We make motors and drive components for machine builders, and our customers keep asking for a servo motor to match our 200 V drive.
They use it on feed axes and small robots, so we need an AC servo motor in the common 80 mm frame.

1. Rating: 750 W, with 2.39 N m continuous at 3000 r/min and 7.17 N m for a few seconds. The drive gives 200 V AC three-phase, 4.4 A continuous and 13.5 A peak. The motor must turn smoothly at creep speed.
2. Feedback for the drive: 2500 lines a turn, index and commutation signals, on 5 V.
3. Machine face: 80 mm square, spigot 70 h7 by 3 mm, four M6 socket screws on a 90 mm circle. A straight key must reach the screws from behind the motor.
4. Shaft: 19 h6, ending 35 mm ahead of the mounting face, with a 6 mm key 25 mm long and an M6 thread in its end.
5. Shaft loads: 390 N across at the middle of the shaft end and 150 N along it, for 20,000 hours at rated speed.
6. Room: 150 mm behind the mounting face. Only the cable exits and a label may leave the 80 mm square, up to 60 mm from the axis, leads aside. Mass at most 3.3 kg.
7. Surroundings: 40 °C air, no fan, mounted on an aluminium plate of 250 x 250 x 6 mm. Storage down to -20 °C. IP65.
8. Separate power and feedback leads with loose ends. A fitter must be able to change the feedback unit without disturbing the power wiring.
9. Volume: 20,000 a year. It sells in the middle of the market: cost matters, but not ahead of torque or life.

We have press, foundry, machining, moulding, winding, coating and test departments. Outside suppliers cover forgings, profiles, rubber, electronics, springs, sintered parts, cables, sheet metal and standard hardware, and we can build dedicated tooling.

## Design

**What the drive and the machine ask**

750 W at 3000 r/min (314 rad/s) is 2.39 N m. At 4.4 A that takes 0.54 N m per ampere at the shaft, after iron loss and drag.

The 390 N acts 17.5 mm ahead of the mounting face. With bearings centred 11 and 89.5 mm behind it, the front one carries 390 x 107 / 78.5 = 532 N and the rear one 142 N.

**A round stator between four screw heads**

M6 heads are 10 mm across and stand 31.8 mm from both centre lines. All shells behind the flange therefore have hollow corners, starting 26.5 mm from the centre lines, which also let a straight key through. A 75 mm stator still fits.

Tie bolts cannot use the corners. In the middle of a side, only 40 - 37.5 = 2.5 mm of wall is left. I put one M4 bolt on each side, 21.5 mm off its middle and 35 mm out. A 4.5 mm tunnel there leaves 1.33 mm to the bore.

A one-piece cast housing would save a joint. But 1° of draft over 82 mm is 1.4 mm a side, a large cut beside such thin walls. An extruded 6063-T6 housing has no draft and gets its fins and tunnels free. Round groove floors leave 2.3 mm around the bore.

**Short coils to save length**

A distributed winding for eight poles spans about 22 mm of arc, and I would allow 20 mm of overhang at each end. Coils on single teeth need about 8 mm. The other 24 mm would turn a 135 mm motor into 159 mm, over the limit. I choose twelve slots and eight poles.

The stack is 45 mm long: ninety 0.5 mm sheets. Each coil has 43 turns of 0.75 mm wire. With the magnets hot, I estimate 35.5 V per 1000 r/min between lines. That is √3 x 35.5 / 104.7 = 0.59 N m per ampere before losses, and about 2.4 N m at the shaft at 4.4 A. At 13.5 A saturation takes its share and leaves about 7.2 N m.

Folded film lines each slot and leaves a 2 mm mouth for a 1.5 mm winding needle. A wedge then closes the mouth and parts the two phases. A ring-shaped circuit board joins the 24 coil ends, which avoids hand-made links.

**A rotor with little cogging**

Sixteen NdFeB magnets stand in two rows on a laminated core. Twelve slots and eight poles cog 24 times a turn, every 15°, so the rows are offset by 7.5° and oppose each other. The keyway stands half that angle off the poles, so one sheet serves both rows, turned over for the second. Glass tape binds the magnets and leaves a 0.5 mm air gap.

**Holding the stator in a warm housing**

Aluminium outgrows steel. At 115 °C the bore gains 75 x 11.4e-6 x 95 = 0.08 mm on the stack. Punching and boring scatter by another 0.11 mm. A dry fit would have to reach 0.19 mm. I estimate about 100 MPa in the wall beside a bolt tunnel at 0.09 mm, so 0.19 mm would bring 100 x 0.19 / 0.09 = 211 MPa there, above the alloy's 170 MPa yield.

I limit the fit to 0.09 mm and bond it with retaining compound. Peak torque is 191 N at the rim, spread over about 10,000 mm²: 0.02 MPa. Heat pulls harder: at the loosest fit the bond alone must hold back the bore's growth. That stress still has to be worked out for 115 °C. A pin clocks the stack but is not counted on for torque.

**Shaft and bearings**

A 6204 in the front flange locates the shaft both ways. A 6202 slides in the rear shield under a 60 N wave washer, so heat cannot load the bearings against each other. With 150 + 60 N axially, the front bearing's equivalent load is about 0.70 kN. Against a 12.7 kN rating, that gives (12.7 / 0.70)³ million turns, over 30,000 h.

The C45 shaft bends most in the front bearing: 390 x 28.5 / 785 = 14 MPa nominal. The circlip groove sees 390 x 21.5 / 673 = 12.5 MPa; even a notch factor of 5 gives 62 MPa, against a fatigue strength of about 250 MPa.

Flange and rear shield locate in the housing bore with 0 to 0.04 mm of play, small against the air gap.

**Feedback that must not fight the bearings**

The bought optical encoder has its own bearing. Bolted down rigidly, it would be forced by every error of the shaft. A 0.2 mm stainless spring holds it against turning but gives axially, at an estimated 10 N/mm. Slots in its feet trim the commutation by 5.6° either way. A flat on the shaft clocks the hub.

**Two exits, sealed separately**

If both leads left through the rear cover, changing the encoder would disturb the power wiring. The power lead therefore enters under a hood on the housing, and only the encoder lead belongs to the cover. Crimped ferrules with 10 mm rims take a pull on either lead. The hood squeezes a rubber grommet; a plate squeezes a bush round the encoder lead.

The power cores pass through the rear shield and are spliced behind it, in the open. The earth core gets its own screw under the splices, whose lowest sleeve clears the head by 1.6 mm. On the far side of the encoder's spring the core would run past one foot and have to be bent aside at every encoder change. Here it loops over the splices and back: about 73 mm of core for a straight 30 mm. That is some 40 mm of slack against 25 mm in the slackest phase, so earth parts last if the lead is torn out.

O-rings seal the housing joints with 20% squeeze, a gasket seals the cover and a lip seal runs on the shaft. Its track needs hardening, which the model doesn't call for yet and must. Gasket, O-rings and power grommet are HNBR, since I expect about 100 °C there. Pre-coated screws seal their own threads.

**Tooling for 20,000 a year**

That volume takes 1.8 million sheets each for stator and rotor, so both come from progressive dies. Flange, shield and cover are die-cast A380 with draft. Flange and shield have their bearing seats, registers and joint faces machined from about 0.5 mm of stock; the cover has its lead pad faced. End insulators, hood and lead plate are moulded. Bearings, encoder, magnets, seals, keys and hardware are bought.

**Building and servicing it**

1. The stator is welded, insulated, wound, wedged, joined to its board and varnished, then dropped into a housing heated to 120 °C.
2. The rotor goes through the front bearing into the flange, and circlip and seal follow.
3. The housing passes over the rotor on a guide, because the magnets pull sideways.
4. Power lead and hood go on from above. Shield, tie bolts, splices, encoder and cover follow from the rear.

To change an encoder, a fitter removes four cover screws, the plug, the hub screw and two foot screws. The spring moves to the new encoder, and the commutation is trimmed again. The power splices and the earth screw stay closed, and no power core crosses either foot of the spring.

**Check against the brief**

- Continuous torque: to be tested; about 2.4 N m expected, with almost no margin.
- Peak torque: to be tested; about 7.2 N m expected, also with almost no margin. If either torque falls short, the stack must grow; 15 mm of length is free.
- Smooth creep: to be tested.
- Feedback: met, 2500 lines, index and commutation tracks, on 5 V.
- Machine face: met; spigot 69.97 to 70.00 mm.
- Screw access: met for a straight key; seating of the heads not met yet. A centred M6 head clears the blend at the collar's root by under 0.1 mm, less than the screw's play in its 6.5 mm hole. An off-centre head can ride up on it, so the blend must be made smaller.
- Shaft end: met; 18.987 to 19.000 mm, 35 mm out, with a 6 mm key 25 mm long and an M6 thread.
- Shaft loads and life: bearing fatigue met by calculation; grease life when hot and seal wear to be tested.
- Length: met, 135 mm. Cable exits: met, 53 mm from the axis.
- Mass: about 2.9 kg estimated; to be weighed.
- Heat: to be tested. Some 110 W of loss should bring the winding to about 130 °C against class F's 155 °C. The encoder is near 106 °C against its 120 °C rating.
- Storage at -20 °C: to be tested. The tightest fit grows to 0.12 mm, and the wall beside a bolt tunnel may see about 140 MPa. Its surface may yield once at the notches. The strain there isn't calculated yet; if it is too high, the tunnels must move outwards.
- IP65: to be tested.
- Leads: met, separate with loose ends.
- Encoder change: met. No power connection is opened, and the power and earth cores all stay on one side of the spring, clear of its feet.
- Volume: the processes suit it. Cost: not costed; liner folding is the doubtful item.

Two hazards stay open until the buyer answers. There is no winding temperature sensor, so protection rests on the drive's overload trip; if that can't follow this winding's heat, a sensor must go in. There is no brake, so a vertical axis needs its own; do the customers' axes have one?

design.py (build123d, millimetres) builds the pieces and their assembly, and ends with product, the parts list, where each made piece names the folder of its shop programs. Its other words: bodies: what moves as one, the first standing still; joins: how the copies of a body hold; joints: a tree, each at 0 in the pose drawn; flexible: thin and springy; cables: drawn only; order: each copy with the way it comes from, and how far; show: about six seconds of the product at work; stands: false if it is held, hung or bolted down; mounted: what a wall, door or bench holds; in_place: wound, tied or threaded where it sits; yearly: how many are made in a year; spec: the ratings, loads, sizes and flows of such a product; drives: what moves each axis; tolerances: datums, sizes and fits that matter, by piece. Part 1 of 2:

FILE: design.py
"""AC servo motor, 80 mm frame: 750 W, 200 V, 4.4 A, 3000 r/min, 2.39 N m, with a 2500-line encoder.

The motor's own frame: z runs rearwards from the mounting face, y is up, angles count from x about z.
"""
import math

from build123d import *


# ---- Frame
FRAME = 80
SIDE = FRAME / 2
LENGTH = 135  # mounting face to rear face
HOLLOW, HOLLOW_R, EDGE_R = 26.5, 5, 2.5  # the corners are hollow from here, for the heads of ISO 4762 M6 mounting screws
BORE = 75  # stator seat and both registers
REGISTER_D, REGISTER_L, RIM_ID = BORE - 0.02, 4.5, 68.6
REGISTER_LIMITS, REGISTER_LAND = (-0.01, 0.01), 3.6  # a close slide fit, gauged so far from the joint face: it centres the bearings on the stator
ORING_ID, ORING_CORD, ORING_AT = 72, 1.5, 2.2  # from the joint face
ORING_GROOVE_D, ORING_GROOVE_W = 72.6, 2  # 20 % squeeze
TIE_AT, TIE_L, TIE_SEAT, TIE_HEAD_D = (21.5, 35), 90, 2, 7.5  # four M4 tie bolts, one a side
CLEAR = {3: 3.4, 4: 4.5}  # clearance holes, ISO 273 medium
LEAD_IN = 0.5
STOCK = 0.5  # on cast faces that are machined

# ---- Front flange: the 80 mm servo face, spigot 70 h7 x 3, four holes 6.5 on a circle of 90
FLANGE_T, FLANGE_R, FLANGE_EDGE_R, FLANGE_ROOT_R, FLANGE_DRAFT = 8, 7, 0.8, 0.5, 1.5
SPIGOT_D, SPIGOT_H = 70 - 0.02, 3
SPIGOT_LIMITS = (-0.01, 0.02)  # limits count from the size as drawn
MOUNT_PCD, MOUNT_D = 90, 6.5
FRONT_HUB_D, FRONT_HUB_END, FRONT_HUB_BEVEL = 54, 21.5, 1  # 2.5 of air to the coils
FRONT_WEB, RIBS, RIB_W, RIB_R = 2.5, 8, 2.5, 0.8
CORED_AT, CORED_DEPTH = (-21, 33.5), 7  # pockets that even out the wall
SEAL_OD, SEAL_W, SEAL_Z, THROAT_D = 32, 5, -2.5, 29
FRONT_BEARING, FRONT_BEARING_Z = (20, 28.6, 47, 14), 4  # 6204: bore, inner ring, outside, width
FRONT_SEAT_D = FRONT_BEARING[2] - 0.03  # P7: it grips to 82 C, and retaining compound holds the ring beyond
RELIEF_D, RELIEF_H = 41, 0.5  # the shoulder bears on the outer ring only
BORE_CLIP_T, BORE_GROOVE_D, BORE_GROOVE_W = 1.75, 49.5, 1.85  # DIN 472 47
SHAFT_CLIP_T, SHAFT_GROOVE_D, SHAFT_GROOVE_W = 1.2, 19, 1.3  # DIN 471 20
COLLAR_Z = FRONT_BEARING_Z + FRONT_BEARING[3]

# ---- Housing
HOUSING_Z, HOUSING_L = 10, 82
RAW_BORE = 73.6  # as extruded; what stays of it is the stator's shoulder
GROOVES = (3, 5)  # towards the land and towards the other corner
GROOVE_W, GROOVE_PITCH, GROOVE_FIRST, FIN_R = 2.4, 3.7, 7.6, 0.4
GROOVE_FLOOR_R = 39.8  # the grooves' round floors touch this circle and leave an even wall round the stator
FLUTE_PITCH, FLUTE_W, FLUTE_DEPTH = 0.6, 0.4, 0.15  # fine flutes on the lands and in the hollow corners
LABEL_L, LABEL_W, LABEL_R, LABEL_T, LABEL_Z = 41, 23, 2, 0.2, 36.7
HOOD_Z, WINDOW, WINDOW_R = 82, (13, 11), 3  # the window under the hood
PIN_D, PIN_L, PIN_Z, PIN_GRIP = 2.5, 4, 73.8, 0.02  # ISO 2338, under the grommet's mat: it clocks the stator

# ---- Stator: 12 slots, one coil a tooth, four coils in series a phase, in star
SLOTS, SHEETS, SHEET_T, STACK_Z = 12, 90, 0.5, 30
STACK_L = SHEETS * SHEET_T
STACK_MID, STACK_END = STACK_Z + STACK_L / 2, STACK_Z + STACK_L
SLOT_PITCH = 360 / SLOTS
STATOR_OD, STATOR_ID = BORE + 0.04, 43  # a light, bonded shrink fit
STATOR_LIMITS, BORE_LIMITS = (-0.05, 0.04), (-0.01, 0.01)  # as punched and as bored: 0.09 tight at most, for the housing's thin wall
TOOTH_W, SHOE_X, YOKE_X = 6, 22.5, 33.75  # x runs along a tooth
SLOT_MOUTH, SLOT_FLOOR, SLOT_R = 2.5, 34.45, 0.5  # the lined mouth is 2 wide, for a winding needle of 1.5
PEG_R, PEG_HOLE_D, PEGS = 34.2, 2, 3
SEAM_R, SEAMS = 1, 6  # grooves for the stack's weld seams
PIN_WAY, STACK_TURN = (1.7, PIN_D + 0.1), -90  # depth and width of the pin's groove, and the turn that brings it to the top
LINER_T, LINER_OUT, LINER_EDGE = 0.25, 2.5, STATOR_ID / 2 + 0.05  # it stands out of the stack and lines the mouth down to the bore
LINER_L = STACK_L + 2 * LINER_OUT
WEDGE_L, WEDGE_BLADE, WEDGE_TIP = LINER_L + 6, 0.8, SLOT_FLOOR - LINER_T - 0.05  # the blade parts the slot's two phases
WEDGE_HEAD = ((22.1, 0.95), (22.5, 0.95), (22.95, 1.3), (23.25, 1.3))  # radius and half width: it shuts the mouth
CHEEK_T, CHEEK_OD = LINER_OUT + 0.1, 71.6  # end insulator
SADDLE_H, GUARD_H, WALL_H, WALL_OD, TAIL_NOTCH = CHEEK_T + 1, 6, 8, 71.2, 1.6
# 43 turns a coil, with the magnets at 110 C, give 35.5 V per 1000 r/min, and at the shaft 2.4 N m at 4.4 A and 7.2 N m at 13.5 A
# A phase has 0.84 ohm; some 110 W of loss leave by fins and flange and bring the class F winding to about 130 C
WIRE_D, ENAMELLED_D, WIRE_PITCH, COIL_CORNER_R = 0.75, 0.81, 0.82, 1.2  # IEC 60317 grade 2
LAYERS = ((0, 11), (12, 1), (0, 9), (6, 1), (0, 2))  # first and last place of each layer, from the yoke; they leave the needle a lane of 1.75
TAIL_JOG = 45  # the wire's start steps one place aside, into the insulator's notch
COIL_L, COIL_W, COIL_X = STACK_L + 2 * SADDLE_H, TOOTH_W + 2 * LINER_T, YOKE_X - LINER_T - 0.05
BOARD_OD, BOARD_ID, BOARD_T, BOARD_Z = WALL_OD, 46, 1.2, STACK_END + WALL_H
TAIL_HOLE_D, PHASE_HOLE_D, TAIL_END = 1, 1.3, BOARD_Z + BOARD_T + 0.8
PHASE_COILS, PHASE_R, PHASE_TURN = (11, 0, 1), 32.2, -3  # where U, V and W enter

# ---- Rotor: 8 poles, two rows of magnets
KEY_ANGLE = 143  # where the key stands
SHAFT_D, SHAFT_LIMITS, SHAFT_OUT = 19 - 0.01, (-0.003, 0.01), 35  # 19 h6
HUB_SEAT_L = 29.5  # a hub that is drawn home stops on the shoulder, 2.5 before the spigot
JOURNAL_OVER, JOURNAL_LIMITS, KEYWAY_UNDER = 0.005, (-0.003, 0.004), 0.02  # journals k5, keyways P9
KEY, KEY_DEPTH = (6, 25), 3.5  # DIN 6885 form AB: width and height, length
END_THREAD, END_THREAD_L = 6, 20
COLLAR_D, CORE_ID, CORE_OD, NECK_D = 26, 24, 35.6, 20
CORE_SEAT_D, SHEET_BORE = CORE_ID + 0.05, CORE_ID + 0.02  # 0.05 tight in the balance rings, 0.03 in the keyed sheets
CORE_SEAT_LIMITS, SHEET_BORE_LIMITS = (-0.005, 0.005), (-0.04, 0.02)  # the packs are never loose on their key
CORE_KEY, CORE_KEY_DEPTH, CORE_KEYWAY = (4, 40), 2.5, 1.8  # DIN 6885 form A
DIMPLES, DIMPLE_R, DIMPLE_D, DIMPLE_H = 4, 15.6, 1.5, 0.25  # half-sheared pegs lock the sheets into two packs
POLES, SKEW, POLE_RIB = 8, 7.5, (0.7, 1)  # ribs between the magnets: height, width
MAGNET_W, MAGNET_T, MAGNET_EDGE, MAGNET_L, GLUE_GAP = 12.6, 3, 2.5, STACK_L / 2 - 0.1, 0.03
BAND_T = 0.2  # leaves an air gap of 0.5
RING_OD, RING_T, RING_HOLE_D, RING_PCD = 41, 2.5, 3, 32.5  # balance rings
STUB_D, STUB_Z, STUB_END, STUB_THREAD_L, SPINDLE_D = 9, 101, 116, 10, 14  # encoder end
STUB_FLAT, STUB_FLAT_L = 3.5, 5  # from the axis, in line with the keys: it clocks the encoder to the magnets

# ---- Rear shield
SHIELD_Z, SHIELD_T, SHIELD_DRAFT = HOUSING_Z + HOUSING_L, 7, 1.5
SHIELD_END = SHIELD_Z + SHIELD_T
REAR_BEARING, REAR_BEARING_Z = (15, 21.4, 35, 11), 84  # 6202, sliding in its seat
WAVE_OD, WAVE_ID, WAVE_T, WAVE_H = 34.6, 29, 0.4, 1.7  # 3 high when free: 60 N
WAVE_Z = REAR_BEARING_Z + REAR_BEARING[3]
REAR_SEAT_D, REAR_FLOOR = REAR_BEARING[2] + 0.01, WAVE_Z + WAVE_H - SHIELD_Z
REAR_SEAT_LIMITS = (-0.01, 0.006)  # 35 H6
REAR_HUB_D, REAR_HUB_L, REAR_WEB, REAR_HOLE_D, BOSS_Z = 41, 8.5, 4, 18, 0.5
PILOT_D, PILOT_ID, PILOT_H = 70, 66, 2.5  # centres the cover
BOSS_R, EARTH_ANGLE, FOOT_ANGLE = 28.5, 45, 135  # earth screw and the encoder spring's two screws, all from the rear
WIRE_WAY, WIRE_WAY_R, LEAD_WAY_ANGLE, TAIL_WAY_ANGLE = (13, 5), 28.5, 75, 0  # cored slots for the lead's cores and the winding's tails
WAY_GROMMET_T, WAY_GROMMET_LIP = 0.8, 0.6  # an oval grommet lines each

# ---- Cover
GASKET_T, GASKET_SQUEEZED, GASKET_ID = 0.6, 0.5, PILOT_D + 0.4
COVER_Z = SHIELD_END + GASKET_SQUEEZED
COVER_L, COVER_DRAFT, COVER_EDGE_R = LENGTH - COVER_Z, 0.8, 1
COVER_WALL, COVER_FLOOR, ROOM_DRAFT = 2.6, 2.5, 1.6
COVER_SCREW_AT, COVER_SEAT = (-20.7, 34.2), 10  # four M3 screws in wells
TIE_POCKET, TIE_POCKET_L = (7.4, 5.4), 29.5  # cores out the bosses over the tie bolts
PAD_W, PAD_L, PAD_SLOPE, PAD_H, PAD_FLANK = 23, 12, 2.5, 2, 60
PLATE_Z, PLATE_W, PLATE_L, PLATE_T, PLATE_SCREWS = 105.5, 21, 11, 3.5, 15
BUSH_OD, BUSH_L, BUSH_SEAT, LEAD_HOLE_D = 9, 3.5, 3, 7  # the plate squeezes the bush by 0.5

# ---- Power hood and leads
HOOD_L, HOOD_W, HOOD_TOP_W, HOOD_H, HOOD_BAND, HOOD_SLOPE = 20, 28, 14, 12.2, 2.4, 5.5
HOOD_SCREWS, HOOD_SEAT, HOOD_POCKET = 21, 3.2, 6.6
HOOD_WALL, HOOD_JAW, MOUTH_W, MOUTH_H = 1.8, 3.4, 9.2, 4.7  # the front wall is a jaw, whose mouth squeezes the grommet's neck
MAT_T, MAT_SQUEEZED, NECK_W, LINING_T, LINING_H = 1, 0.8, 9.6, 0.8, 2.5  # grommet
GROMMET_END = LINING_T - WINDOW[1] / 2  # the back of its collar, from the hood's middle
JACKET_GRIP = 0.4  # the grommet's bore and both crimped ferrules are so much under their lead
FERRULE_T, FERRULE_L, FERRULE_RIM = 0.4, 2.8, 10  # the rim is wider than the hood's mouth and the cover's hole
HOOD_FOOT_D = 5.2  # two feet pass through the mat and set its squeeze
POWER_D, SIGNAL_D, CORE_D, SIGNAL_CORE_D = 7.2, 6.6, 2.2, 1.1
SLEEVE_OD, SLEEVE_L = 3.2, 10
STRAP_W, STRAP_T = 2.5, 1  # cable ties

# ---- Encoder and its spring
ENCODER_Z, ENCODER_D, ENCODER_H, ENCODER_BASE, ENCODER_PCD = 104, 48, 26, 5, 30
# The spring touches the encoder on two pads only and gives both ways, some 10 N/mm: 0.3 of growth and tolerance asks 3 N
ENCODER_PAD_D, ENCODER_PAD_H = 6, 1
HUB_D, HUB_WEB = 14, (13, 16)  # the screw draws the hub's web towards the shaft
ENCODER_BOARD_Z, ENCODER_BOARD_T = 16, 1.6
PLUG, PLUG_R, PLUG_Z, PLUG_ANGLE, PLUG_GRIP = (5, 9, 8), 28, ENCODER_Z + 21.6, 0, 0.04
SPRING_T, SPRING_R, SPRING_OD, SPRING_ID, SPRING_ARM, SPRING_STEP_X = 0.2, 1.2, 39, 21, 10, 22
SPRING_FLATS, FOOT, FOOT_SLOT = 37, (7, 14), 9
SPRING_H = ENCODER_Z - ENCODER_PAD_H - SHIELD_END

FROM_BASE = (Align.CENTER, Align.CENTER, Align.MIN)
FROM_TOP = (Align.CENTER, Align.CENTER, Align.MAX)


def turned(point, degrees):
    """A point of the plane, turned about the origin."""
    c, s = math.cos(math.radians(degrees)), math.sin(math.radians(degrees))
    return (point[0] * c - point[1] * s, point[0] * s + point[1] * c)


def pinwheel(point, z=0):
    """The same place on each of the four sides."""
    return [(*turned(point, 90 * k), z) for k in range(4)]


def half_section(*points, round_at=(), radius=1):
    """A section to revolve, from (radius, z) corners; those numbered in round_at are rounded."""
    with BuildSketch(Plane.XZ) as section:
        with BuildLine():
            Polyline(*points, close=True)
        make_face()
        for k in round_at:
            fillet(section.vertices().sort_by_distance(points[k])[0], radius)
    return section.sketch


def body_outline(inset=0, edge_r=EDGE_R):
    """The square with hollow corners that collar, housing, shield and cover share."""
    with BuildSketch() as outline:
        for angle in (0, 90):
            Rectangle(FRAME - 2 * inset, 2 * (HOLLOW - inset), rotation=angle)
        fillet([v for v in outline.vertices() if math.hypot(v.X, v.Y) > SIDE], edge_r)
        fillet([v for v in outline.vertices() if math.hypot(v.X, v.Y) < SIDE], HOLLOW_R + inset)
    return outline.sketch


def register_edge(face, way):
    """The turned edge of a register with its O-ring groove, from the joint face to the tip."""
    r, groove = REGISTER_D / 2, ORING_GROOVE_D / 2
    near, far = ORING_AT - ORING_GROOVE_W / 2, ORING_AT + ORING_GROOVE_W / 2
    edge = [(r, 0), (r, near), (groove, near), (groove, far), (r, far), (r, REGISTER_L - LEAD_IN), (r - LEAD_IN, REGISTER_L)]
    return [(x, face + way * z) for x, z in edge]


# ---------------------------------------------------------------- Frame
def collar_roots():
    """The blends from the flange's back into the collar's hollow corners."""
    with BuildPart() as roots:
        with Locations((0, 0, FLANGE_T)):
            Box(FRAME + 4, FRAME + 4, 1, align=FROM_TOP)
        extrude(Pos(0, 0, FLANGE_T) * body_outline(0.25), 1)
        fillet(roots.faces().filter_by(Plane.XY).sort_by(Axis.Z)[1].inner_wires()[0].edges(), FLANGE_ROOT_R)
        with Locations((0, 0, FLANGE_T)):
            Box(FRAME - EDGE_R, FRAME - EDGE_R, 1, align=FROM_BASE, mode=Mode.INTERSECT)
    return roots.part


def flange_casting():
    """The front flange as it leaves the die, parted at the mounting face."""
    seat, hub, rim = FRONT_BEARING[2] / 2 - STOCK, FRONT_HUB_D / 2, RIM_ID / 2
    nose, tip = -SPIGOT_H - STOCK, HOUSING_Z + REGISTER_L + STOCK
    with BuildPart() as casting:
        with BuildSketch(Plane.XY.offset(-STOCK)):
            RectangleRounded(FRAME, FRAME, FLANGE_R)
        extrude(amount=FLANGE_T + STOCK, taper=FLANGE_DRAFT)
        fillet(casting.edges().group_by(Axis.Z)[-1], FLANGE_EDGE_R)
        extrude(Pos(0, 0, -STOCK) * body_outline(), HOUSING_Z + 2 * STOCK, taper=FLANGE_DRAFT)
        add(collar_roots())
        Cylinder(rim + 0.5, 4 * HOUSING_Z, mode=Mode.SUBTRACT)
        # Spigot with its dished face, web, register and bearing hub
        revolve(half_section(
            (SEAL_OD / 2 - STOCK, nose), (19, nose), (20, -1), (31, -1), (32, nose), (SPIGOT_D / 2 + 0.4, nose),
            (SPIGOT_D / 2 + 0.6, 0), (BORE / 2 + 0.6, HOUSING_Z), (BORE / 2 + 0.4, tip), (rim, tip), (rim - 0.7, FRONT_WEB),
            (hub + 0.8, FRONT_WEB), (hub, FRONT_HUB_END - FRONT_HUB_BEVEL), (hub - FRONT_HUB_BEVEL - STOCK, FRONT_HUB_END + STOCK),
            (seat + 0.2, FRONT_HUB_END + STOCK), (seat - 0.3, FRONT_BEARING_Z + 0.3), (THROAT_D / 2 - 0.4, FRONT_BEARING_Z + 0.3),
            (THROAT_D / 2 - 0.6, SEAL_Z + SEAL_W - STOCK), (SEAL_OD / 2 - 0.8, SEAL_Z + SEAL_W - STOCK),
            round_at=(2, 3, 10, 11), radius=1.2), Axis.Z)
        with BuildSketch(Plane.XY.offset(FRONT_WEB - 1)):
            with PolarLocations((hub + rim) / 2, RIBS):
                Rectangle(rim - hub + 2, RIB_W + 0.5)
        extrude(amount=HOUSING_Z, taper=3)
        fillet(casting.edges(Select.NEW), RIB_R)
        with Locations((0, 0, -STOCK)), PolarLocations(MOUNT_PCD / 2, 4, 45):
            Cone(MOUNT_D / 2 - 0.8, MOUNT_D / 2 - 0.3, FLANGE_T + STOCK, align=FROM_BASE, mode=Mode.SUBTRACT)
        with Locations(*pinwheel(TIE_AT, -STOCK)):
            Cone(1.25, 1.5, HOUSING_Z + 2 * STOCK, align=FROM_BASE, mode=Mode.SUBTRACT)
        with Locations(*pinwheel(CORED_AT, -STOCK)):
            Cone(2.6, 2, CORED_DEPTH, align=FROM_BASE, mode=Mode.SUBTRACT)
    return casting.part


def make_front_flange():
    seat, seal, spigot, tip = FRONT_SEAT_D / 2, SEAL_OD / 2, SPIGOT_D / 2, HOUSING_Z + REGISTER_L
    with BuildPart() as flange:
        add(flange_casting())
        # Mounting face, spigot, seal bore, bearing seat and circlip groove
        revolve(half_section(
            (0, -5), (FRAME, -5), (FRAME, 0), (spigot, 0), (spigot, LEAD_IN - SPIGOT_H), (spigot - LEAD_IN, -SPIGOT_H),
            (seal + 0.3, -SPIGOT_H), (seal, SEAL_Z), (seal, SEAL_Z + SEAL_W), (THROAT_D / 2, SEAL_Z + SEAL_W),
            (THROAT_D / 2, FRONT_BEARING_Z - RELIEF_H), (RELIEF_D / 2, FRONT_BEARING_Z - RELIEF_H),
            (RELIEF_D / 2, FRONT_BEARING_Z), (seat, FRONT_BEARING_Z), (seat, COLLAR_Z), (BORE_GROOVE_D / 2, COLLAR_Z),
            (BORE_GROOVE_D / 2, COLLAR_Z + BORE_GROOVE_W), (seat, COLLAR_Z + BORE_GROOVE_W), (seat, FRONT_HUB_END - LEAD_IN),
            (seat + LEAD_IN, FRONT_HUB_END), (SIDE, FRONT_HUB_END), (SIDE, FRONT_HUB_END + 2), (0, FRONT_HUB_END + 2)),
            Axis.Z, mode=Mode.SUBTRACT)
        # Joint face and register
        revolve(half_section((FRAME, HOUSING_Z), *register_edge(HOUSING_Z, 1), (RIM_ID / 2 - 1, tip), (RIM_ID / 2 - 1, tip + 2), (FRAME, tip + 2)),
                Axis.Z, mode=Mode.SUBTRACT)
        with PolarLocations(MOUNT_PCD / 2, 4, 45):
            Hole(MOUNT_D / 2)
        with Locations(*pinwheel(TIE_AT)):
            Hole(4 / 2)  # M4 through
    return flange.part


def flutes(*corners):
    """Evenly spaced places along a stretch of the outline, taken clockwise, with y outwards."""
    with BuildLine() as stretch:
        if len(corners) > 2:
            FilletPolyline(*corners, radius=HOLLOW_R)
        else:
            Line(*corners)
    path = stretch.wire()
    count = int(path.length / FLUTE_PITCH)
    spots = [0.5 + (k - (count - 1) / 2) * FLUTE_PITCH / path.length for k in range(count)]
    return [Location(Plane(path @ u, path % u, (0, 0, 1))) for u in spots]


def housing_profile():
    """The extrusion: fins beside one corner of each side, a land with the bolt's tunnel beside the other."""
    margin = GROOVE_W / 2 + FIN_R
    middle = flutes((margin - GROOVE_FIRST, SIDE), (GROOVE_FIRST - margin, SIDE))
    land = flutes((GROOVE_FIRST + (GROOVES[0] - 1) * GROOVE_PITCH + margin, SIDE), (HOLLOW - EDGE_R, SIDE))
    hollow = flutes((HOLLOW, SIDE - EDGE_R), (HOLLOW, HOLLOW), (SIDE - EDGE_R, HOLLOW))
    with BuildSketch() as profile:
        add(body_outline())
        for side in range(4):
            first = 2 if side == 0 else 0  # the top keeps a flat for label and hood
            for way, count in zip((1, -1), GROOVES):
                for k in range(first, count):
                    x = way * (GROOVE_FIRST + k * GROOVE_PITCH)
                    root = math.sqrt((GROOVE_FLOOR_R + GROOVE_W / 2) ** 2 - x ** 2)  # centre of the round floor
                    with Locations(Rot(0, 0, 90 * side) * Pos(x, root + SIDE / 2)):
                        SlotCenterToCenter(SIDE, GROOVE_W, rotation=90, mode=Mode.SUBTRACT)
        tips = [v for v in profile.vertices() if max(abs(v.X), abs(v.Y)) > SIDE - 0.01 and min(abs(v.X), abs(v.Y)) < HOLLOW - EDGE_R - 0.1]
        fillet(tips, FIN_R - 0.05)
        with Locations(*[Rot(0, 0, 90 * side) * place for side in range(4) for place in land + hollow + (middle if side else [])]):
            Polygon((FLUTE_W, FLUTE_DEPTH), (-FLUTE_W, FLUTE_DEPTH), (0, -FLUTE_DEPTH), align=None, mode=Mode.SUBTRACT)
        Circle(RAW_BORE / 2, mode=Mode.SUBTRACT)
        with Locations(*pinwheel(TIE_AT)):
            Circle(CLEAR[4] / 2, mode=Mode.SUBTRACT)
    return profile.sketch


def make_housing():
    r = BORE / 2
    with BuildPart() as housing:
        extrude(housing_profile(), HOUSING_L)
        for face, way, floor in ((0, 1, REGISTER_L + 1), (HOUSING_L, -1, STACK_Z - HOUSING_Z)):
            revolve(half_section((0, face), (r + LEAD_IN, face), (r, face + way), (r, floor), (0, floor)), Axis.Z, mode=Mode.SUBTRACT)
        with BuildSketch(Plane((0, SIDE, HOOD_Z - HOUSING_Z), (1, 0, 0), (0, 1, 0))):
            RectangleRounded(*WINDOW, WINDOW_R)
            with GridLocations(HOOD_SCREWS, 0, 2, 1):
                Circle(3 / 2)  # M3 through the wall
        extrude(amount=-6, mode=Mode.SUBTRACT)
        with Locations(Plane((0, SIDE, PIN_Z - HOUSING_Z), (1, 0, 0), (0, 1, 0))):
            Hole((PIN_D - PIN_GRIP) / 2, PIN_L)
    return housing.part


def shield_casting():
    """The rear shield as it leaves the die, parted at its rear face."""
    seat, hub, rim = REAR_BEARING[2] / 2 - STOCK, REAR_HUB_D / 2, RIM_ID / 2
    back, tip, nose = SHIELD_T + STOCK, -REGISTER_L - STOCK, -REAR_HUB_L - STOCK
    with BuildPart() as casting:
        extrude(Plane((0, 0, back), (1, 0, 0), (0, 0, -1)) * body_outline(), SHIELD_T + 2 * STOCK, taper=SHIELD_DRAFT)
        Cylinder(rim + 0.5, 4 * SHIELD_T, mode=Mode.SUBTRACT)
        # Bearing hub, web, register and the cover's pilot
        revolve(half_section(
            (seat + 0.2, nose), (hub, nose), (hub + 0.7, REAR_WEB), (rim - 0.5, REAR_WEB), (rim, tip), (BORE / 2 + 0.4, tip),
            (BORE / 2 + 0.6, 0), (PILOT_D / 2 + 0.6, back - 0.5), (PILOT_D / 2 + 0.4, back + PILOT_H), (PILOT_ID / 2 - 0.4, back + PILOT_H),
            (PILOT_ID / 2 - 0.6, back), (REAR_HOLE_D / 2 - 0.7, back), (REAR_HOLE_D / 2 - 0.4, REAR_FLOOR - STOCK), (seat - 0.3, REAR_FLOOR - STOCK),
            round_at=(2, 3), radius=1.2), Axis.Z)
        inside = Plane((0, 0, REAR_WEB + 1), (1, 0, 0), (0, 0, -1))
        with BuildSketch(inside):
            with PolarLocations((hub + rim) / 2, 4, 45):
                Rectangle(rim - hub + 2, RIB_W + 0.5)
            for angle in (EARTH_ANGLE, FOOT_ANGLE, FOOT_ANGLE + 180):  # screw bosses, tied to the rim
                with PolarLocations(BOSS_R + 2.5, 1, -angle):
                    SlotCenterToCenter(5, 8.6)
        extrude(amount=REAR_WEB + 1 - BOSS_Z, taper=4)
        fillet(casting.edges(Select.NEW), RIB_R)
        with BuildSketch(Plane.XY.offset(REAR_WEB)):
            with PolarLocations(WIRE_WAY_R, 2, TAIL_WAY_ANGLE, LEAD_WAY_ANGLE - TAIL_WAY_ANGLE, endpoint=True):
                SlotOverall(WIRE_WAY[0] + 0.2, WIRE_WAY[1] + 0.2, rotation=90)
        extrude(amount=back - REAR_WEB, taper=2, mode=Mode.SUBTRACT)
    return casting.part


def make_rear_shield():
    seat, pilot, top = REAR_SEAT_D / 2, PILOT_D / 2, SHIELD_T + PILOT_H
    with BuildPart() as shield:
        add(shield_casting())
        # Bearing seat, shaft hole, encoder face, pilot and gasket face
        revolve(half_section(
            (0, -REAR_HUB_L - 2), (SIDE, -REAR_HUB_L - 2), (SIDE, -REAR_HUB_L), (seat + LEAD_IN, -REAR_HUB_L), (seat, LEAD_IN - REAR_HUB_L),
            (seat, REAR_FLOOR), (REAR_HOLE_D / 2, REAR_FLOOR), (REAR_HOLE_D / 2, SHIELD_T), (PILOT_ID / 2, SHIELD_T), (PILOT_ID / 2, top),
            (pilot - LEAD_IN, top), (pilot, top - LEAD_IN), (pilot, SHIELD_T), (FRAME, SHIELD_T), (FRAME, top + 2), (0, top + 2)),
            Axis.Z, mode=Mode.SUBTRACT)
        # Joint face and register
        revolve(half_section((FRAME, 0), *register_edge(0, -1), (RIM_ID / 2 - 1, -REGISTER_L), (RIM_ID / 2 - 1, -REGISTER_L - 2), (FRAME, -REGISTER_L - 2)),
                Axis.Z, mode=Mode.SUBTRACT)
        with Locations(*pinwheel(TIE_AT, SHIELD_T)):
            CounterBoreHole(CLEAR[4] / 2, TIE_HEAD_D / 2, SHIELD_T - TIE_SEAT)
        with Locations(*pinwheel(COVER_SCREW_AT)):
            Hole(3 / 2)  # M3 through
        with PolarLocations(BOSS_R, 2, FOOT_ANGLE):
            Hole(3 / 2)  # M3 through
        with PolarLocations(BOSS_R, 1, EARTH_ANGLE):
            Hole(4 / 2)  # M4 through
    return shield.part


def gasket_outline():
    with BuildSketch() as outline:
        add(body_outline())
        Circle(GASKET_ID / 2, mode=Mode.SUBTRACT)
        with Locations(*pinwheel(COVER_SCREW_AT)):
            Circle(CLEAR[3] / 2, mode=Mode.SUBTRACT)
    return outline.sketch


def make_cover_gasket():
    with BuildPart() as gasket:
        extrude(gasket_outline(), GASKET_T)
    return gasket.part


def cover_room():
    """The cover's inside; its bosses centre it on the pilot and press the gasket all round each screw and tie bolt"""
    with BuildPart() as room:
        with BuildSketch() as mouth:
            add(body_outline(COVER_WALL, 2))
            smooth = [v.center() for v in mouth.vertices()]
            for place in (COVER_SCREW_AT, TIE_AT):
                with Locations(*pinwheel(place)):
                    Circle(math.hypot(*place) - GASKET_ID / 2, mode=Mode.SUBTRACT)
            fillet([v for v in mouth.vertices() if v.center() not in smooth], 1.8)
        extrude(amount=COVER_L - COVER_FLOOR, taper=ROOM_DRAFT)
        fillet(room.edges().group_by(Axis.Z)[-1], 0.8)
    return room.part


def cover_casting():
    """The cover as it leaves the die, parted at its mouth."""
    pad, spread = SIDE + PAD_H, (PAD_H + 2) / math.tan(math.radians(PAD_FLANK))
    with BuildPart() as casting:
        extrude(body_outline(), COVER_L, taper=COVER_DRAFT)
        fillet(casting.edges().group_by(Axis.Z)[-1], COVER_EDGE_R)
        for z, top, width in ((0, pad + 0.75, PAD_W), (PAD_L - 0.4, pad + 0.45, PAD_W - 0.6), (PAD_L + PAD_SLOPE, SIDE - 0.5, PAD_W - 0.8)):
            with BuildSketch(Plane.XY.offset(z)), Locations((0, top)):
                Trapezoid(width + 2 * spread, top - SIDE + 2, PAD_FLANK, align=(Align.CENTER, Align.MAX))
        loft(ruled=True)
        add(cover_room(), mode=Mode.SUBTRACT)
        with Locations(*pinwheel(COVER_SCREW_AT, COVER_SEAT)):
            Cone(3.05, 3.6, COVER_L - COVER_SEAT, align=FROM_BASE, mode=Mode.SUBTRACT)
            Cone(CLEAR[3] / 2 + 0.3, CLEAR[3] / 2, COVER_SEAT, align=FROM_TOP, mode=Mode.SUBTRACT)
        with Locations(*pinwheel(TIE_AT)):
            Cone(TIE_POCKET[0] / 2, TIE_POCKET[1] / 2, TIE_POCKET_L, align=FROM_BASE, mode=Mode.SUBTRACT)
    return casting.part


def make_encoder_cover():
    with BuildPart() as cover:
        add(cover_casting())
        with Locations(Plane((0, SIDE + PAD_H, PLATE_Z - COVER_Z), (1, 0, 0), (0, 1, 0))):
            Box(2 * PAD_W, 2 * PAD_L, 2, align=FROM_BASE, mode=Mode.SUBTRACT)  # the pad is faced
            CounterBoreHole(LEAD_HOLE_D / 2, BUSH_OD / 2, BUSH_SEAT, 8)
            with GridLocations(PLATE_SCREWS, 0, 2, 1):
                Hole(3 / 2, 8)  # M3 through the wall
    return cover.part


def label_outline():
    with BuildSketch() as outline:
        RectangleRounded(LABEL_L, LABEL_W, LABEL_R)
    return outline.sketch


def make_label():
    with BuildPart() as label:
        extrude(label_outline(), LABEL_T)
    return label.part


# ---------------------------------------------------------------- Cable exits: x along the motor, z up
def hood_form(inset=0):
    """The hood's outside, or with an inset the room under it."""
    with BuildPart() as form:
        for z, front, rear, width in ((0, 0, 0, HOOD_W), (HOOD_BAND, 0.05, 0.05, HOOD_W - 0.1),
                                      (HOOD_H - inset, 0.25, HOOD_SLOPE - inset / 2, HOOD_TOP_W + inset)):
            with BuildSketch(Plane.XY.offset(z)), Locations(((front - rear) / 2, 0)):
                RectangleRounded(HOOD_L - front - rear - 2 * inset, width - 2 * inset, 0.8)
        loft(ruled=True)
    return form.part


def arch(width, x, foot=0):
    """The arch round the power lead, across the hood at x."""
    with BuildSketch(Plane.YZ.offset(x)) as shape:
        with BuildLine():
            Polyline((-width / 2, MOUTH_H), (-width / 2 - 0.1, foot), (width / 2 + 0.1, foot), (width / 2, MOUTH_H))
            CenterArc((0, MOUTH_H), width / 2, 0, 180)
        make_face()
    return shape.sketch


def hood_room():
    with BuildPart() as room:
        add(hood_form(HOOD_WALL))
        with BuildSketch(Plane((0, 0, HOOD_H), (1, 0, 0), (0, 0, -1))):  # the walls round the screw pockets stay
            with PolarLocations(HOOD_SCREWS / 2 + 5, 2, 90):
                SlotCenterToCenter(10, HOOD_POCKET + 2 * HOOD_WALL)
        extrude(amount=HOOD_H, taper=1, mode=Mode.SUBTRACT)
        split(bisect_by=Plane((HOOD_JAW - HOOD_L / 2, 0, 0), z_dir=(1, 0, -0.02)))
        extrude(arch(MOUTH_W, -HOOD_L / 2), HOOD_JAW + 1)
    return room.part


def make_power_hood():
    with BuildPart() as hood:
        add(hood_form())
        fillet(hood.edges().group_by(Axis.Z)[-1], 0.6)
        add(hood_room(), mode=Mode.SUBTRACT)
        with BuildSketch(Plane((0, 0, HOOD_H), (1, 0, 0), (0, 0, -1))):
            with PolarLocations(HOOD_SCREWS / 2 + 5, 2, 90):
                SlotCenterToCenter(10, HOOD_POCKET)
        extrude(amount=HOOD_H - HOOD_SEAT, taper=1, mode=Mode.SUBTRACT)
        with GridLocations(0, HOOD_SCREWS, 1, 2):
            Cone(CLEAR[3] / 2 + 0.06, CLEAR[3] / 2, HOOD_SEAT, align=FROM_BASE, mode=Mode.SUBTRACT)
            add(tube(HOOD_FOOT_D, CLEAR[3] + 0.12, -MAT_SQUEEZED))
    return hood.part


def grommet_opening():
    with BuildSketch() as opening:
        RectangleRounded(WINDOW[1] - 2 * LINING_T, WINDOW[0] - 2 * LINING_T, WINDOW_R - LINING_T)
    return opening.sketch


def make_power_grommet():
    """A mat under the hood that lines the window, with a neck that grips the lead and a collar between the hood's jaw and the ferrule."""
    collar = -HOOD_L / 2 + HOOD_JAW + 0.2
    with BuildPart() as grommet:
        with BuildSketch(Plane.XY.offset(-MAT_SQUEEZED)):
            RectangleRounded(HOOD_L, HOOD_W, 0.8)
            with GridLocations(0, HOOD_SCREWS, 1, 2):
                Circle(HOOD_FOOT_D / 2, mode=Mode.SUBTRACT)
        extrude(amount=MAT_T)
        with BuildSketch(Plane.XY.offset(-MAT_SQUEEZED)):
            RectangleRounded(WINDOW[1], WINDOW[0], WINDOW_R)
        extrude(amount=-LINING_H)
        extrude(grommet_opening(), HOOD_H, both=True, mode=Mode.SUBTRACT)
        extrude(arch(NECK_W, -HOOD_L / 2), collar + HOOD_L / 2)
        extrude(arch(NECK_W + 1, collar), GROMMET_END - collar)
        with BuildSketch(Plane.YZ), Locations((0, MOUTH_H)):
            Circle((POWER_D - JACKET_GRIP) / 2)
        extrude(amount=-HOOD_L, mode=Mode.SUBTRACT)
    return grommet.part


def make_lead_plate():
    with BuildPart() as plate:
        with BuildSketch():
            RectangleRounded(PLATE_L, PLATE_W, 1)
        extrude(amount=PLATE_T, taper=1.5)
        fillet(plate.edges().group_by(Axis.Z)[-1], 0.4)
        Cone(LEAD_HOLE_D / 2 + 0.06, LEAD_HOLE_D / 2, PLATE_T, align=FROM_BASE, mode=Mode.SUBTRACT)
        with GridLocations(0, PLATE_SCREWS, 1, 2):
            Cone(CLEAR[3] / 2 + 0.06, CLEAR[3] / 2, PLATE_T, align=FROM_BASE, mode=Mode.SUBTRACT)
    return plate.part


def tube(outside, inside, length):
    with BuildPart() as piece:
        with BuildSketch():
            Circle(outside / 2)
            Circle(inside / 2, mode=Mode.SUBTRACT)
        extrude(amount=length)
    return piece.part


def make_lead_bush():
    return tube(BUSH_OD, SIGNAL_D, BUSH_L)


def make_ferrule(lead_d):
    """A flanged sleeve, as crimped into the lead's jacket; a pull on the lead ends at its rim."""
    bore = lead_d - JACKET_GRIP
    with BuildPart() as ferrule:
        Cylinder(FERRULE_RIM / 2, FERRULE_T, align=FROM_BASE)
        Cylinder(bore / 2 + FERRULE_T, FERRULE_L, align=FROM_BASE)
        Hole(bore / 2)
    return ferrule.part


def make_shield_grommet():
    """Its sloping lip is pushed through the slot and springs out behind the web."""
    length, width = WIRE_WAY
    with BuildPart() as grommet:
        for z, over, height, slope in ((REAR_WEB, 0, SHIELD_T - REAR_WEB, 0), (SHIELD_T, WAY_GROMMET_T, WAY_GROMMET_T, 0), (REAR_WEB, WAY_GROMMET_LIP, -1.2, 35)):
            with BuildSketch(Plane.XY.offset(z)):
                SlotOverall(length + 2 * over, width + 2 * over, rotation=90)
            extrude(amount=height, taper=slope)
        with BuildSketch():
            SlotOverall(length - 2 * WAY_GROMMET_T, width - 2 * WAY_GROMMET_T, rotation=90)
        extrude(amount=2 * SHIELD_T, mode=Mode.SUBTRACT)
    return grommet.part


def make_splice_sleeve():
    return tube(SLEEVE_OD, CORE_D, SLEEVE_L)


def make_cable_tie(width, depth, lead_d):
    """A strap drawn tight round a hank of that width and depth."""
    with BuildPart() as tie:
        with BuildSketch():
            RectangleRounded(width + 2 * STRAP_T, depth + 2 * STRAP_T, lead_d / 2 + STRAP_T)
            RectangleRounded(width, depth, lead_d / 2, mode=Mode.SUBTRACT)
        extrude(amount=STRAP_W / 2, both=True)
        with BuildSketch(Plane.YZ.offset(width / 2 + STRAP_T / 2)):
            RectangleRounded(5, 4.7, 1)
        extrude(amount=2.6)
    return tie.part


# ---------------------------------------------------------------- Stator
def slot_corners(mouth_x):
    """The corners of the slot that lies along x, from mouth_x on one side of its mouth round to the other."""
    half = math.radians(SLOT_PITCH / 2)
    shoe_tip = SHOE_X * math.tan(half) - SLOT_MOUTH / 2 / math.cos(half)
    floor_end = (SLOT_FLOOR - YOKE_X * math.cos(half)) / math.sin(half)
    on_tooth = ((SHOE_X, shoe_tip), (SHOE_X, TOOTH_W / 2), (YOKE_X, TOOTH_W / 2), (YOKE_X, floor_end))
    flank = [(mouth_x, -SLOT_MOUTH / 2), *[turned(p, -SLOT_PITCH / 2) for p in on_tooth]]
    return [*flank, *[(x, -y) for x, y in reversed(flank)]]


def slot_outline():
    """One slot with its mouth, which runs on into the bore."""
    with BuildSketch() as slot:
        Polygon(*slot_corners(STATOR_ID / 2 - 1), align=None)
        fillet(slot.vertices(), SLOT_R)
    return slot.sketch


def stator_rim():
    with BuildSketch() as rim:
        Circle(STATOR_OD / 2)
        with PolarLocations(STATOR_OD / 2, SEAMS, SLOT_PITCH):
            Circle(SEAM_R, mode=Mode.SUBTRACT)
        with PolarLocations(STATOR_OD / 2, 1, 90 - STACK_TURN):
            RectangleRounded(2 * PIN_WAY[0], PIN_WAY[1], 0.25, mode=Mode.SUBTRACT)
    return rim.sketch


def make_stator_lamination():
    slot = slot_outline()
    with BuildPart() as sheet:
        with BuildSketch():
            add(stator_rim())
            Circle(STATOR_ID / 2, mode=Mode.SUBTRACT)
            with PolarLocations(0, SLOTS, SLOT_PITCH / 2):
                add(slot, mode=Mode.SUBTRACT)
            with PolarLocations(PEG_R, PEGS):
                Circle(PEG_HOLE_D / 2, mode=Mode.SUBTRACT)
        extrude(amount=SHEET_T)
    return sheet.part


def make_end_insulator():
    slot, inner = slot_outline(), STATOR_ID / 2 + 0.1
    with BuildPart() as insulator:
        with BuildSketch(Plane.XY.offset(CHEEK_T)):  # the outer wall carries the board, and overhangs the liners' ends to keep them
            Circle(WALL_OD / 2)
        extrude(amount=WALL_H - CHEEK_T, taper=1)
        with BuildSketch(Plane((0, 0, WALL_H), (1, 0, 0), (0, 0, -1))):
            fillet(RegularPolygon(YOKE_X - LINER_T + 0.08, SLOTS, major_radius=False, rotation=SLOT_PITCH / 2).vertices(), 6)
        extrude(amount=WALL_H, taper=1, mode=Mode.SUBTRACT)
        with BuildSketch(Plane.XY.offset(WALL_H)), PolarLocations(0, SLOTS), Locations(coil_tails(0)[0]):
            Rectangle(6, TAIL_NOTCH)
        extrude(amount=WALL_H, dir=(0, 0, -1), taper=1, mode=Mode.SUBTRACT)
        with BuildSketch():  # the cheek on the stack's end
            Circle(CHEEK_OD / 2)
            Circle(STATOR_ID / 2, mode=Mode.SUBTRACT)
            with PolarLocations(0, SLOTS, SLOT_PITCH / 2):
                add(slot, mode=Mode.SUBTRACT)
        extrude(amount=CHEEK_T)
        with BuildSketch(Plane.XY.offset(CHEEK_T)):  # guards keep the turns out of the bore
            with PolarLocations((inner + SHOE_X - 0.05) / 2, SLOTS):
                Rectangle(SHOE_X - 0.05 - inner, TOOTH_W + 2)
        extrude(amount=GUARD_H - CHEEK_T, taper=1)
        with BuildSketch(Plane.XY.offset(CHEEK_T)):  # saddles ease the wire round the tooth
            with PolarLocations((SHOE_X + YOKE_X) / 2, SLOTS):
                Rectangle(YOKE_X - SHOE_X + 1, COIL_W - 2 * COIL_CORNER_R)
        extrude(amount=SADDLE_H - CHEEK_T, taper=5)
        with PolarLocations(PEG_R, PEGS):
            Cone(PEG_HOLE_D / 2 - 0.15, PEG_HOLE_D / 2 - 0.05, 2, align=FROM_TOP)
    return insulator.part


def make_slot_liner():
    with BuildPart() as liner:
        with BuildSketch():
            with BuildLine():
                FilletPolyline(*slot_corners(LINER_EDGE), radius=SLOT_R)
                offset(amount=LINER_T, side=Side.LEFT)
            make_face()
        extrude(amount=LINER_L / 2, both=True)
    return liner.part


def wedge_section():
    flank = [*WEDGE_HEAD, (WEDGE_HEAD[-1][0], WEDGE_BLADE / 2), (WEDGE_TIP, WEDGE_BLADE / 2)]
    with BuildSketch() as section:
        Polygon(*[(x, -y) for x, y in flank], *reversed(flank), align=None)
        fillet(section.vertices(), 0.2)
    return section.sketch


def make_slot_wedge():
    """It slides into the needle's lane after winding."""
    with BuildPart() as wedge:
        extrude(wedge_section(), WEDGE_L / 2, both=True)
    return wedge.part


# In a coil x runs along the slot and z along the tooth, from the yoke
WIRE_ENDS = [(STACK_MID - TAIL_END, -(COIL_W + WIRE_PITCH) / 2, -WIRE_PITCH / 2),
             (STACK_MID - TAIL_END, COIL_W / 2 + (len(LAYERS) - 0.5) * WIRE_PITCH, (LAYERS[-1][1] + 1.5) * WIRE_PITCH)]
JOG_R = WIRE_PITCH / 2 / (1 - math.cos(math.radians(TAIL_JOG)))
JOG_START = TAIL_END - STACK_END - CHEEK_T - 2 * JOG_R * math.sin(math.radians(TAIL_JOG))  # from the wire's start


def winding():
    """The wire from its jog on, as quarter turns: (straight before it, radius, rise along the tooth), and the last straight.

    Each turn steps on in its second corner; a layer's last turn swings out to the next layer's first place in its fourth.
    """
    long, short = COIL_L - 2 * COIL_CORNER_R, COIL_W - 2 * COIL_CORNER_R
    quarters, reached = [], LAYERS[0][0]
    for layer, (first, last) in enumerate(LAYERS):
        r, way = COIL_CORNER_R + WIRE_PITCH * (layer + 0.5), 1 if last > first else -1
        if first != reached:  # over the layer below
            quarters[-2:] = [(long + WIRE_PITCH, r - WIRE_PITCH, 0), (short, r, (first - reached) * WIRE_PITCH)]
        elif layer:
            quarters[-1] = (short + WIRE_PITCH, r - WIRE_PITCH, 0)
        reached = last + way
        quarters += [(long, r, 0), (short, r, way * WIRE_PITCH), (long, r, 0), (short, r, 0)] * abs(reached - first)
    return [((long + STACK_L) / 2 + CHEEK_T, *quarters[0][1:]), *quarters[1:-2]], long / 2 + TAIL_END - STACK_MID

def make_coil():
    quarters, tail = winding()
    with BuildSketch() as wire:
        RegularPolygon(ENAMELLED_D / 2, 8, major_radius=False, rotation=22.5)
    section = wire.sketch.wire()
    spot, heading = Vector(WIRE_ENDS[0]), Vector(1, 0, 0)
    ring = Plane(spot, (0, 0, 1), heading) * section
    skin = [Face(ring), *Shell.extrude(ring, heading * JOG_START).faces()]
    spot += heading * JOG_START
    for way in (-1, 1):
        pivot = Axis(spot + heading.rotate(Axis.Y, way * 90) * JOG_R, (0, way, 0))
        skin += Shell.revolve(Plane(spot, (0, 1, 0), heading) * section, TAIL_JOG, pivot).faces()
        spot, heading = pivot.position + (spot - pivot.position).rotate(Axis.Y, way * TAIL_JOG), heading.rotate(Axis.Y, way * TAIL_JOG)
    for straight, radius, rise in [*quarters, (tail, 0, 0)]:
        skin += Shell.extrude(Plane(spot, (0, 0, 1), heading) * section, heading * straight).faces()
        spot += heading * straight
        if radius:
            spoke = heading.rotate(Axis.Z, -90) * radius
            bend = [Plane(spot - spoke + spoke.rotate(Axis.Z, a) + Vector(0, 0, rise * a / 90), (0, 0, 1), heading.rotate(Axis.Z, a)) for a in (0, 30, 60, 90)]
            skin += (Shell.make_loft([p * section for p in bend]) if rise else Shell.revolve(bend[0] * section, 90, Axis(spot - spoke, (0, 0, 1)))).faces()
            spot, heading = bend[-1].origin, bend[-1].z_dir
    skin.append(Face(Plane(spot, (0, 0, 1), heading) * section))
    with BuildPart() as coil:
        add(Solid(Shell(skin)), clean=False)
    return coil.part


def coil_tails(k):
    """Where the start and the end of coil k pass through the board."""
    return [turned((COIL_X - z, -y), k * SLOT_PITCH) for _, y, z in WIRE_ENDS]


PHASE_PADS = [turned((PHASE_R, 0), k * SLOT_PITCH + PHASE_TURN) for k in PHASE_COILS]


def make_star_board():
    with BuildPart() as board:
        with BuildSketch():
            Circle(BOARD_OD / 2)
            Circle(BOARD_ID / 2, mode=Mode.SUBTRACT)
            with Locations(*[tail for k in range(SLOTS) for tail in coil_tails(k)]):
                Circle(TAIL_HOLE_D / 2, mode=Mode.SUBTRACT)
            with Locations(*PHASE_PADS):
                Circle(PHASE_HOLE_D / 2, mode=Mode.SUBTRACT)
        extrude(amount=BOARD_T)
    return board.part


# ---------------------------------------------------------------- Rotor
# Diameter and rear end of each step of the shaft, from the front
SHAFT_STEPS = [(SHAFT_D, HUB_SEAT_L - SHAFT_OUT), (FRONT_BEARING[0] + JOURNAL_OVER, COLLAR_Z), (COLLAR_D, STACK_Z - RING_T),
               (CORE_SEAT_D, STACK_END + RING_T + 1.5), (NECK_D, REAR_BEARING_Z), (REAR_BEARING[0] + JOURNAL_OVER, WAVE_Z + 0.5),
               (SPINDLE_D, STUB_Z), (STUB_D, STUB_END)]
TAP_DRILL, TAP_RUNOUT = {3: 2.5, 4: 3.3, 6: 5}, 3


def shaft_edge():
    """(radius, z) along the shaft, with a lead-in on each step but the collar."""
    edge, z = [], -SHAFT_OUT
    for d, end in SHAFT_STEPS:
        r = d / 2
        edge += [(r - LEAD_IN, z), (r, z + LEAD_IN)] if z < COLLAR_Z else [(r, z)]
        edge += [(r, end - LEAD_IN), (r - LEAD_IN, end)] if z > COLLAR_Z else [(r, end)]
        z = end
    return [p for p, before in zip(edge, [(0, 0), *edge]) if math.dist(p, before) > 0.05]


def make_shaft():
    with BuildPart() as shaft:
        revolve(half_section((0, -SHAFT_OUT), *shaft_edge(), (0, STUB_END)), Axis.Z)
        with Locations((0, 0, FRONT_BEARING_Z - SHAFT_GROOVE_W)):
            add(tube(COLLAR_D, SHAFT_GROOVE_D, SHAFT_GROOVE_W), mode=Mode.SUBTRACT)
        for face, way, d, length in ((-SHAFT_OUT, 1, END_THREAD, END_THREAD_L), (STUB_END, -1, 4, STUB_THREAD_L)):  # tapped centre holes
            core, deep = TAP_DRILL[d] / 2, length + TAP_RUNOUT
            hole = [(0, 0), (d / 2 + 0.4, 0), (d / 2, 0.7), (d / 2, length), (core, length), (core, deep), (0, deep + core * math.tan(math.radians(20)))]
            revolve(half_section(*[(r, face + way * z) for r, z in hole]), Axis.Z, mode=Mode.SUBTRACT)
        with BuildSketch(Plane.YZ.offset(SHAFT_D / 2 - KEY_DEPTH)), Locations((0, -SHAFT_OUT)):
            SlotOverall(2 * KEY[1], KEY[0] - KEYWAY_UNDER, rotation=90)
        with BuildSketch(Plane.YZ.offset(CORE_ID / 2 - CORE_KEY_DEPTH)), Locations((0, STACK_MID)):
            SlotOverall(CORE_KEY[1], CORE_KEY[0] - KEYWAY_UNDER, rotation=90)
        extrude(amount=KEY[0], mode=Mode.SUBTRACT)
        with Locations((STUB_FLAT, 0, STUB_END)):
            Box(STUB_D, STUB_D, STUB_FLAT_L, align=(Align.MIN, Align.CENTER, Align.MAX), mode=Mode.SUBTRACT)
    return shaft.part


def make_output_key():
    with BuildPart() as key:
        with BuildSketch():
            SlotOverall(2 * KEY[1], KEY[0])
        extrude(amount=KEY[0])
        chamfer(key.edges().filter_by(Plane.XY), 0.3)
        split(bisect_by=Plane.YZ)
    return key.part


def make_core_key():
    with BuildPart() as key:
        with BuildSketch():
            SlotOverall(CORE_KEY[1], CORE_KEY[0])
        extrude(amount=CORE_KEY[0])
        chamfer(key.edges().filter_by(Plane.XY), 0.2)
    return key.part


def rotor_rim():
    """The poles stand half the skew off the keyway, so the pack of the second row is simply turned over."""
    with BuildSketch() as rim:
        Circle(CORE_OD / 2)
        with PolarLocations(CORE_OD / 2, POLES, SKEW / 2 + 180 / POLES):
            RectangleRounded(2 * POLE_RIB[0], POLE_RIB[1], 0.25)
    return rim.sketch


def rotor_keyway():
    with BuildSketch() as keyway:
        with Locations((CORE_ID / 2, 0)):
            RectangleRounded(2 * CORE_KEYWAY, CORE_KEY[0] + 0.04, 0.25)
    return keyway.sketch


DIMPLE_PLACES = [turned((DIMPLE_R, 0), (k + 0.5) * 360 / DIMPLES) for k in range(DIMPLES)]


def make_rotor_lamination():
    with BuildPart() as sheet:
        extrude(rotor_rim(), SHEET_T)
        Hole(SHEET_BORE / 2)
        extrude(rotor_keyway(), SHEET_T, mode=Mode.SUBTRACT)
        with Locations(*DIMPLE_PLACES):  # each peg sits in the pit of the sheet below; the outermost stand in a balance ring's holes
            Cylinder(DIMPLE_D / 2, DIMPLE_H, align=FROM_TOP)
            with Locations((0, 0, SHEET_T)):
                Cylinder(DIMPLE_D / 2, DIMPLE_H, align=FROM_TOP, mode=Mode.SUBTRACT)
    return sheet.part


def make_magnet():
    r, y = CORE_OD / 2 + GLUE_GAP, MAGNET_W / 2
    x = math.sqrt(r ** 2 - y ** 2)
    with BuildPart() as magnet:
        with BuildSketch():
            with BuildLine():
                ThreePointArc((x, y), (r, 0), (x, -y))
                Line((x, -y), (x + MAGNET_EDGE, -y))
                ThreePointArc((x + MAGNET_EDGE, -y), (CORE_OD / 2 + MAGNET_T, 0), (x + MAGNET_EDGE, y))
                Line((x + MAGNET_EDGE, y), (x, y))
            make_face()
        extrude(amount=MAGNET_L / 2, both=True)
    return magnet.part


def make_rotor_band():
    crown = CORE_OD + 2 * MAGNET_T
    return tube(crown + 2 * BAND_T, crown + GLUE_GAP, STACK_L)


def make_balance_ring():
    with BuildPart() as ring:
        add(tube(RING_OD, CORE_ID, RING_T))
        with PolarLocations(RING_PCD / 2, POLES):
            Hole(RING_HOLE_D / 2)  # for balancing putty
    return ring.part


# ---------------------------------------------------------------- Encoder: z from its base
def spring_plan(foot_x):
    """The spring from above, with its feet at foot_x; flats are left where it hung on the strip."""
    with BuildSketch() as plan:
        Circle(SPRING_OD / 2)
        Rectangle(SPRING_OD, SPRING_FLATS, mode=Mode.INTERSECT)
        Rectangle(2 * foot_x, SPRING_ARM)
        with GridLocations(2 * foot_x, 0, 2, 1):
            RectangleRounded(*FOOT, 1.5)
            SlotOverall(FOOT_SLOT, CLEAR[3], rotation=90, mode=Mode.SUBTRACT)  # to set the commutation
        Circle(SPRING_ID / 2, mode=Mode.SUBTRACT)
        with GridLocations(0, ENCODER_PCD, 1, 2):
            Circle(CLEAR[3] / 2, mode=Mode.SUBTRACT)
    return plan.sketch


def make_encoder_spring():
    with BuildPart() as spring:
        with BuildSketch(Plane.XZ) as edge:
            Rectangle(2 * SPRING_STEP_X + SPRING_T, SPRING_H, align=(Align.CENTER, Align.MIN))
            Rectangle(FRAME, SPRING_T, align=(Align.CENTER, Align.MIN))
            Rectangle(2 * SPRING_STEP_X - SPRING_T, SPRING_H - SPRING_T, align=(Align.CENTER, Align.MIN), mode=Mode.SUBTRACT)
            for heights, radius in (((0, SPRING_H), SPRING_R + SPRING_T), ((SPRING_T, SPRING_H - SPRING_T), SPRING_R))[::-1]:
                fillet([v for v in edge.vertices() if abs(v.X) < SPRING_STEP_X + SPRING_T and min(abs(v.Y - h) for h in heights) < 0.01], radius)
        extrude(amount=SPRING_OD, both=True)
        extrude(spring_plan(BOSS_R), SPRING_H, mode=Mode.INTERSECT)
    return spring.part


def make_encoder_body():
    with BuildPart() as body:
        Cylinder(ENCODER_D / 2, ENCODER_BASE, align=FROM_BASE)
        Cylinder(HUB_D / 2 + 4, 10, align=FROM_BASE)  # bearing boss
        with PolarLocations(20.5, 3, 30):
            Cylinder(1.8, ENCODER_BOARD_Z, align=FROM_BASE)  # posts of the board
        with Locations((-16, 0)):
            Box(6, 8, 10.5, align=FROM_BASE)  # lamp and lens
        Hole(HUB_D / 2 + 0.05)
        with GridLocations(0, ENCODER_PCD, 1, 2):
            Cylinder(ENCODER_PAD_D / 2, ENCODER_PAD_H, align=FROM_TOP)
            Hole(3 / 2, ENCODER_BASE)  # M3
    return body.part


def make_encoder_hub():
    """The hollow hub with its glass disc, whose tracks are set to the flat in its bore."""
    r, nose = HUB_D / 2, STUB_Z - ENCODER_Z
    with BuildPart() as hub:
        revolve(half_section((STUB_D / 2 + 0.3, nose), (r + 1, nose), (r + 1, -0.1), (r, -0.1), (r, 10.1), (r + 3, 10.1), (r + 3, 11.5), (18, 11.5),
                             (18, 12.5), (r, 12.5), (r, HUB_WEB[1]), (CLEAR[4] / 2, HUB_WEB[1]), (CLEAR[4] / 2, HUB_WEB[0]),
                             (STUB_D / 2 + 0.01, HUB_WEB[0]), (STUB_D / 2 + 0.01, nose + 0.3)), Axis.Z)
        with Locations((STUB_FLAT + 0.02, 0, HUB_WEB[0])):
            Box(STUB_D / 2 - STUB_FLAT + 0.5, STUB_D, STUB_FLAT_L, align=(Align.MIN, Align.CENTER, Align.MAX))
    return hub.part


def make_encoder_board():
    top = ENCODER_BOARD_Z + ENCODER_BOARD_T
    with BuildPart() as board:
        with Locations((0, 0, ENCODER_BOARD_Z)):
            add(tube(ENCODER_D - 3, HUB_D + 2, ENCODER_BOARD_T))
        with Locations((-16, 0, ENCODER_BOARD_Z)):
            Box(6, 8, 3, align=FROM_TOP)
        with Locations((0, 0, top)):
            with PolarLocations(15, 4, 0, 240):
                Box(4, 10, 1.6, align=FROM_BASE)  # comparators and line drivers
            with PolarLocations(PLUG_R - PLUG[0] / 2 - 4, 1, PLUG_ANGLE - FOOT_ANGLE):
                Box(8, PLUG[1] + 2, 6.5, align=FROM_BASE)  # the socket
        add(Rot(0, 0, PLUG_ANGLE - FOOT_ANGLE) * Pos(PLUG_R, 0, PLUG_Z - ENCODER_Z) * make_encoder_plug(PLUG_GRIP), mode=Mode.SUBTRACT)
    return board.part


def make_encoder_cap():
    with BuildPart() as cap:
        with Locations((0, 0, ENCODER_BASE)):
            Cylinder(ENCODER_D / 2, ENCODER_H - ENCODER_BASE, align=FROM_BASE)
            fillet(cap.edges().sort_by(Axis.Z)[-1], 0.8)
            Cylinder(ENCODER_D / 2 - 1, ENCODER_H - ENCODER_BASE - 1, align=FROM_BASE, mode=Mode.SUBTRACT)
        Hole(4.5)  # the way to the central screw
        with Locations((0, 0, ENCODER_BOARD_Z + 1)), PolarLocations(ENCODER_D / 2, 1, PLUG_ANGLE - FOOT_ANGLE):
            Box(6, PLUG[1] + 2.4, 7.4, align=FROM_BASE, mode=Mode.SUBTRACT)
    return cap.part


def make_encoder_plug(under=0):
    with BuildPart() as plug:
        Box(*PLUG)
        chamfer(plug.edges().filter_by(Axis.Y), 0.5)
        with BuildSketch(Plane.YZ), Locations((0, -0.7)):
            Trapezoid(PLUG[1] - under, 4 - under, 75)  # its nose goes in one way only
        extrude(amount=-PLUG[0] / 2 - 5)
    return plug.part


# ---------------------------------------------------------------- Standard parts
def ball_circle(bore, outside):
    """Pitch radius and ball radius of a deep-groove bearing."""
    return (bore + outside) / 4, (outside - bore) / 7


def make_inner_ring(bore, shoulder, outside, width):
    pitch, ball = ball_circle(bore, outside)
    with BuildPart() as ring:
        add(tube(shoulder, bore, width))
        chamfer(ring.edges().filter_by(GeomType.CIRCLE).group_by(SortBy.RADIUS)[0], 0.3)
        with Locations((0, 0, width / 2)):
            Torus(pitch, ball + 0.02, mode=Mode.SUBTRACT)
    return ring.part


def make_outer_ring(bore, shoulder, outside, width):
    """The outer ring, with both seals and the caged balls."""
    pitch, ball = ball_circle(bore, outside)
    with BuildPart() as ring:
        add(tube(outside, 4 * pitch - shoulder, width))
        chamfer(ring.edges().filter_by(GeomType.CIRCLE).group_by(SortBy.RADIUS)[-1], 0.3)
        with Locations((0, 0, 0.4), (0, 0, width - 1.4)):
            add(tube(outside - 2, shoulder + 0.1, 1))
        with Locations((0, 0, width / 2)):
            Torus(pitch, ball)  # the row of balls
    return ring.part


def make_shaft_seal():
    r, h = FRONT_BEARING[0] / 2, (SEAL_OD - FRONT_BEARING[0]) / 2
    case = [(0.93, 0), (1, 0.1), (1, 0.9), (0.93, 1), (0.76, 1), (0.72, 0.95), (0.72, 0.28)]
    lip = [(0.3, 0.28), (0.25, 0.42), (0.4, 0.56), (0.4, 0.8), (0.3, 0.95), (0.23, 0.95), (0, 0.72), (0.2, 0.28), (0.2, 0.2), (0, 0.14), (0.15, 0)]
    with BuildPart() as seal:
        revolve(half_section(*[(r + a * h, b * SEAL_W) for a, b in case + lip]), Axis.Z)
    return seal.part
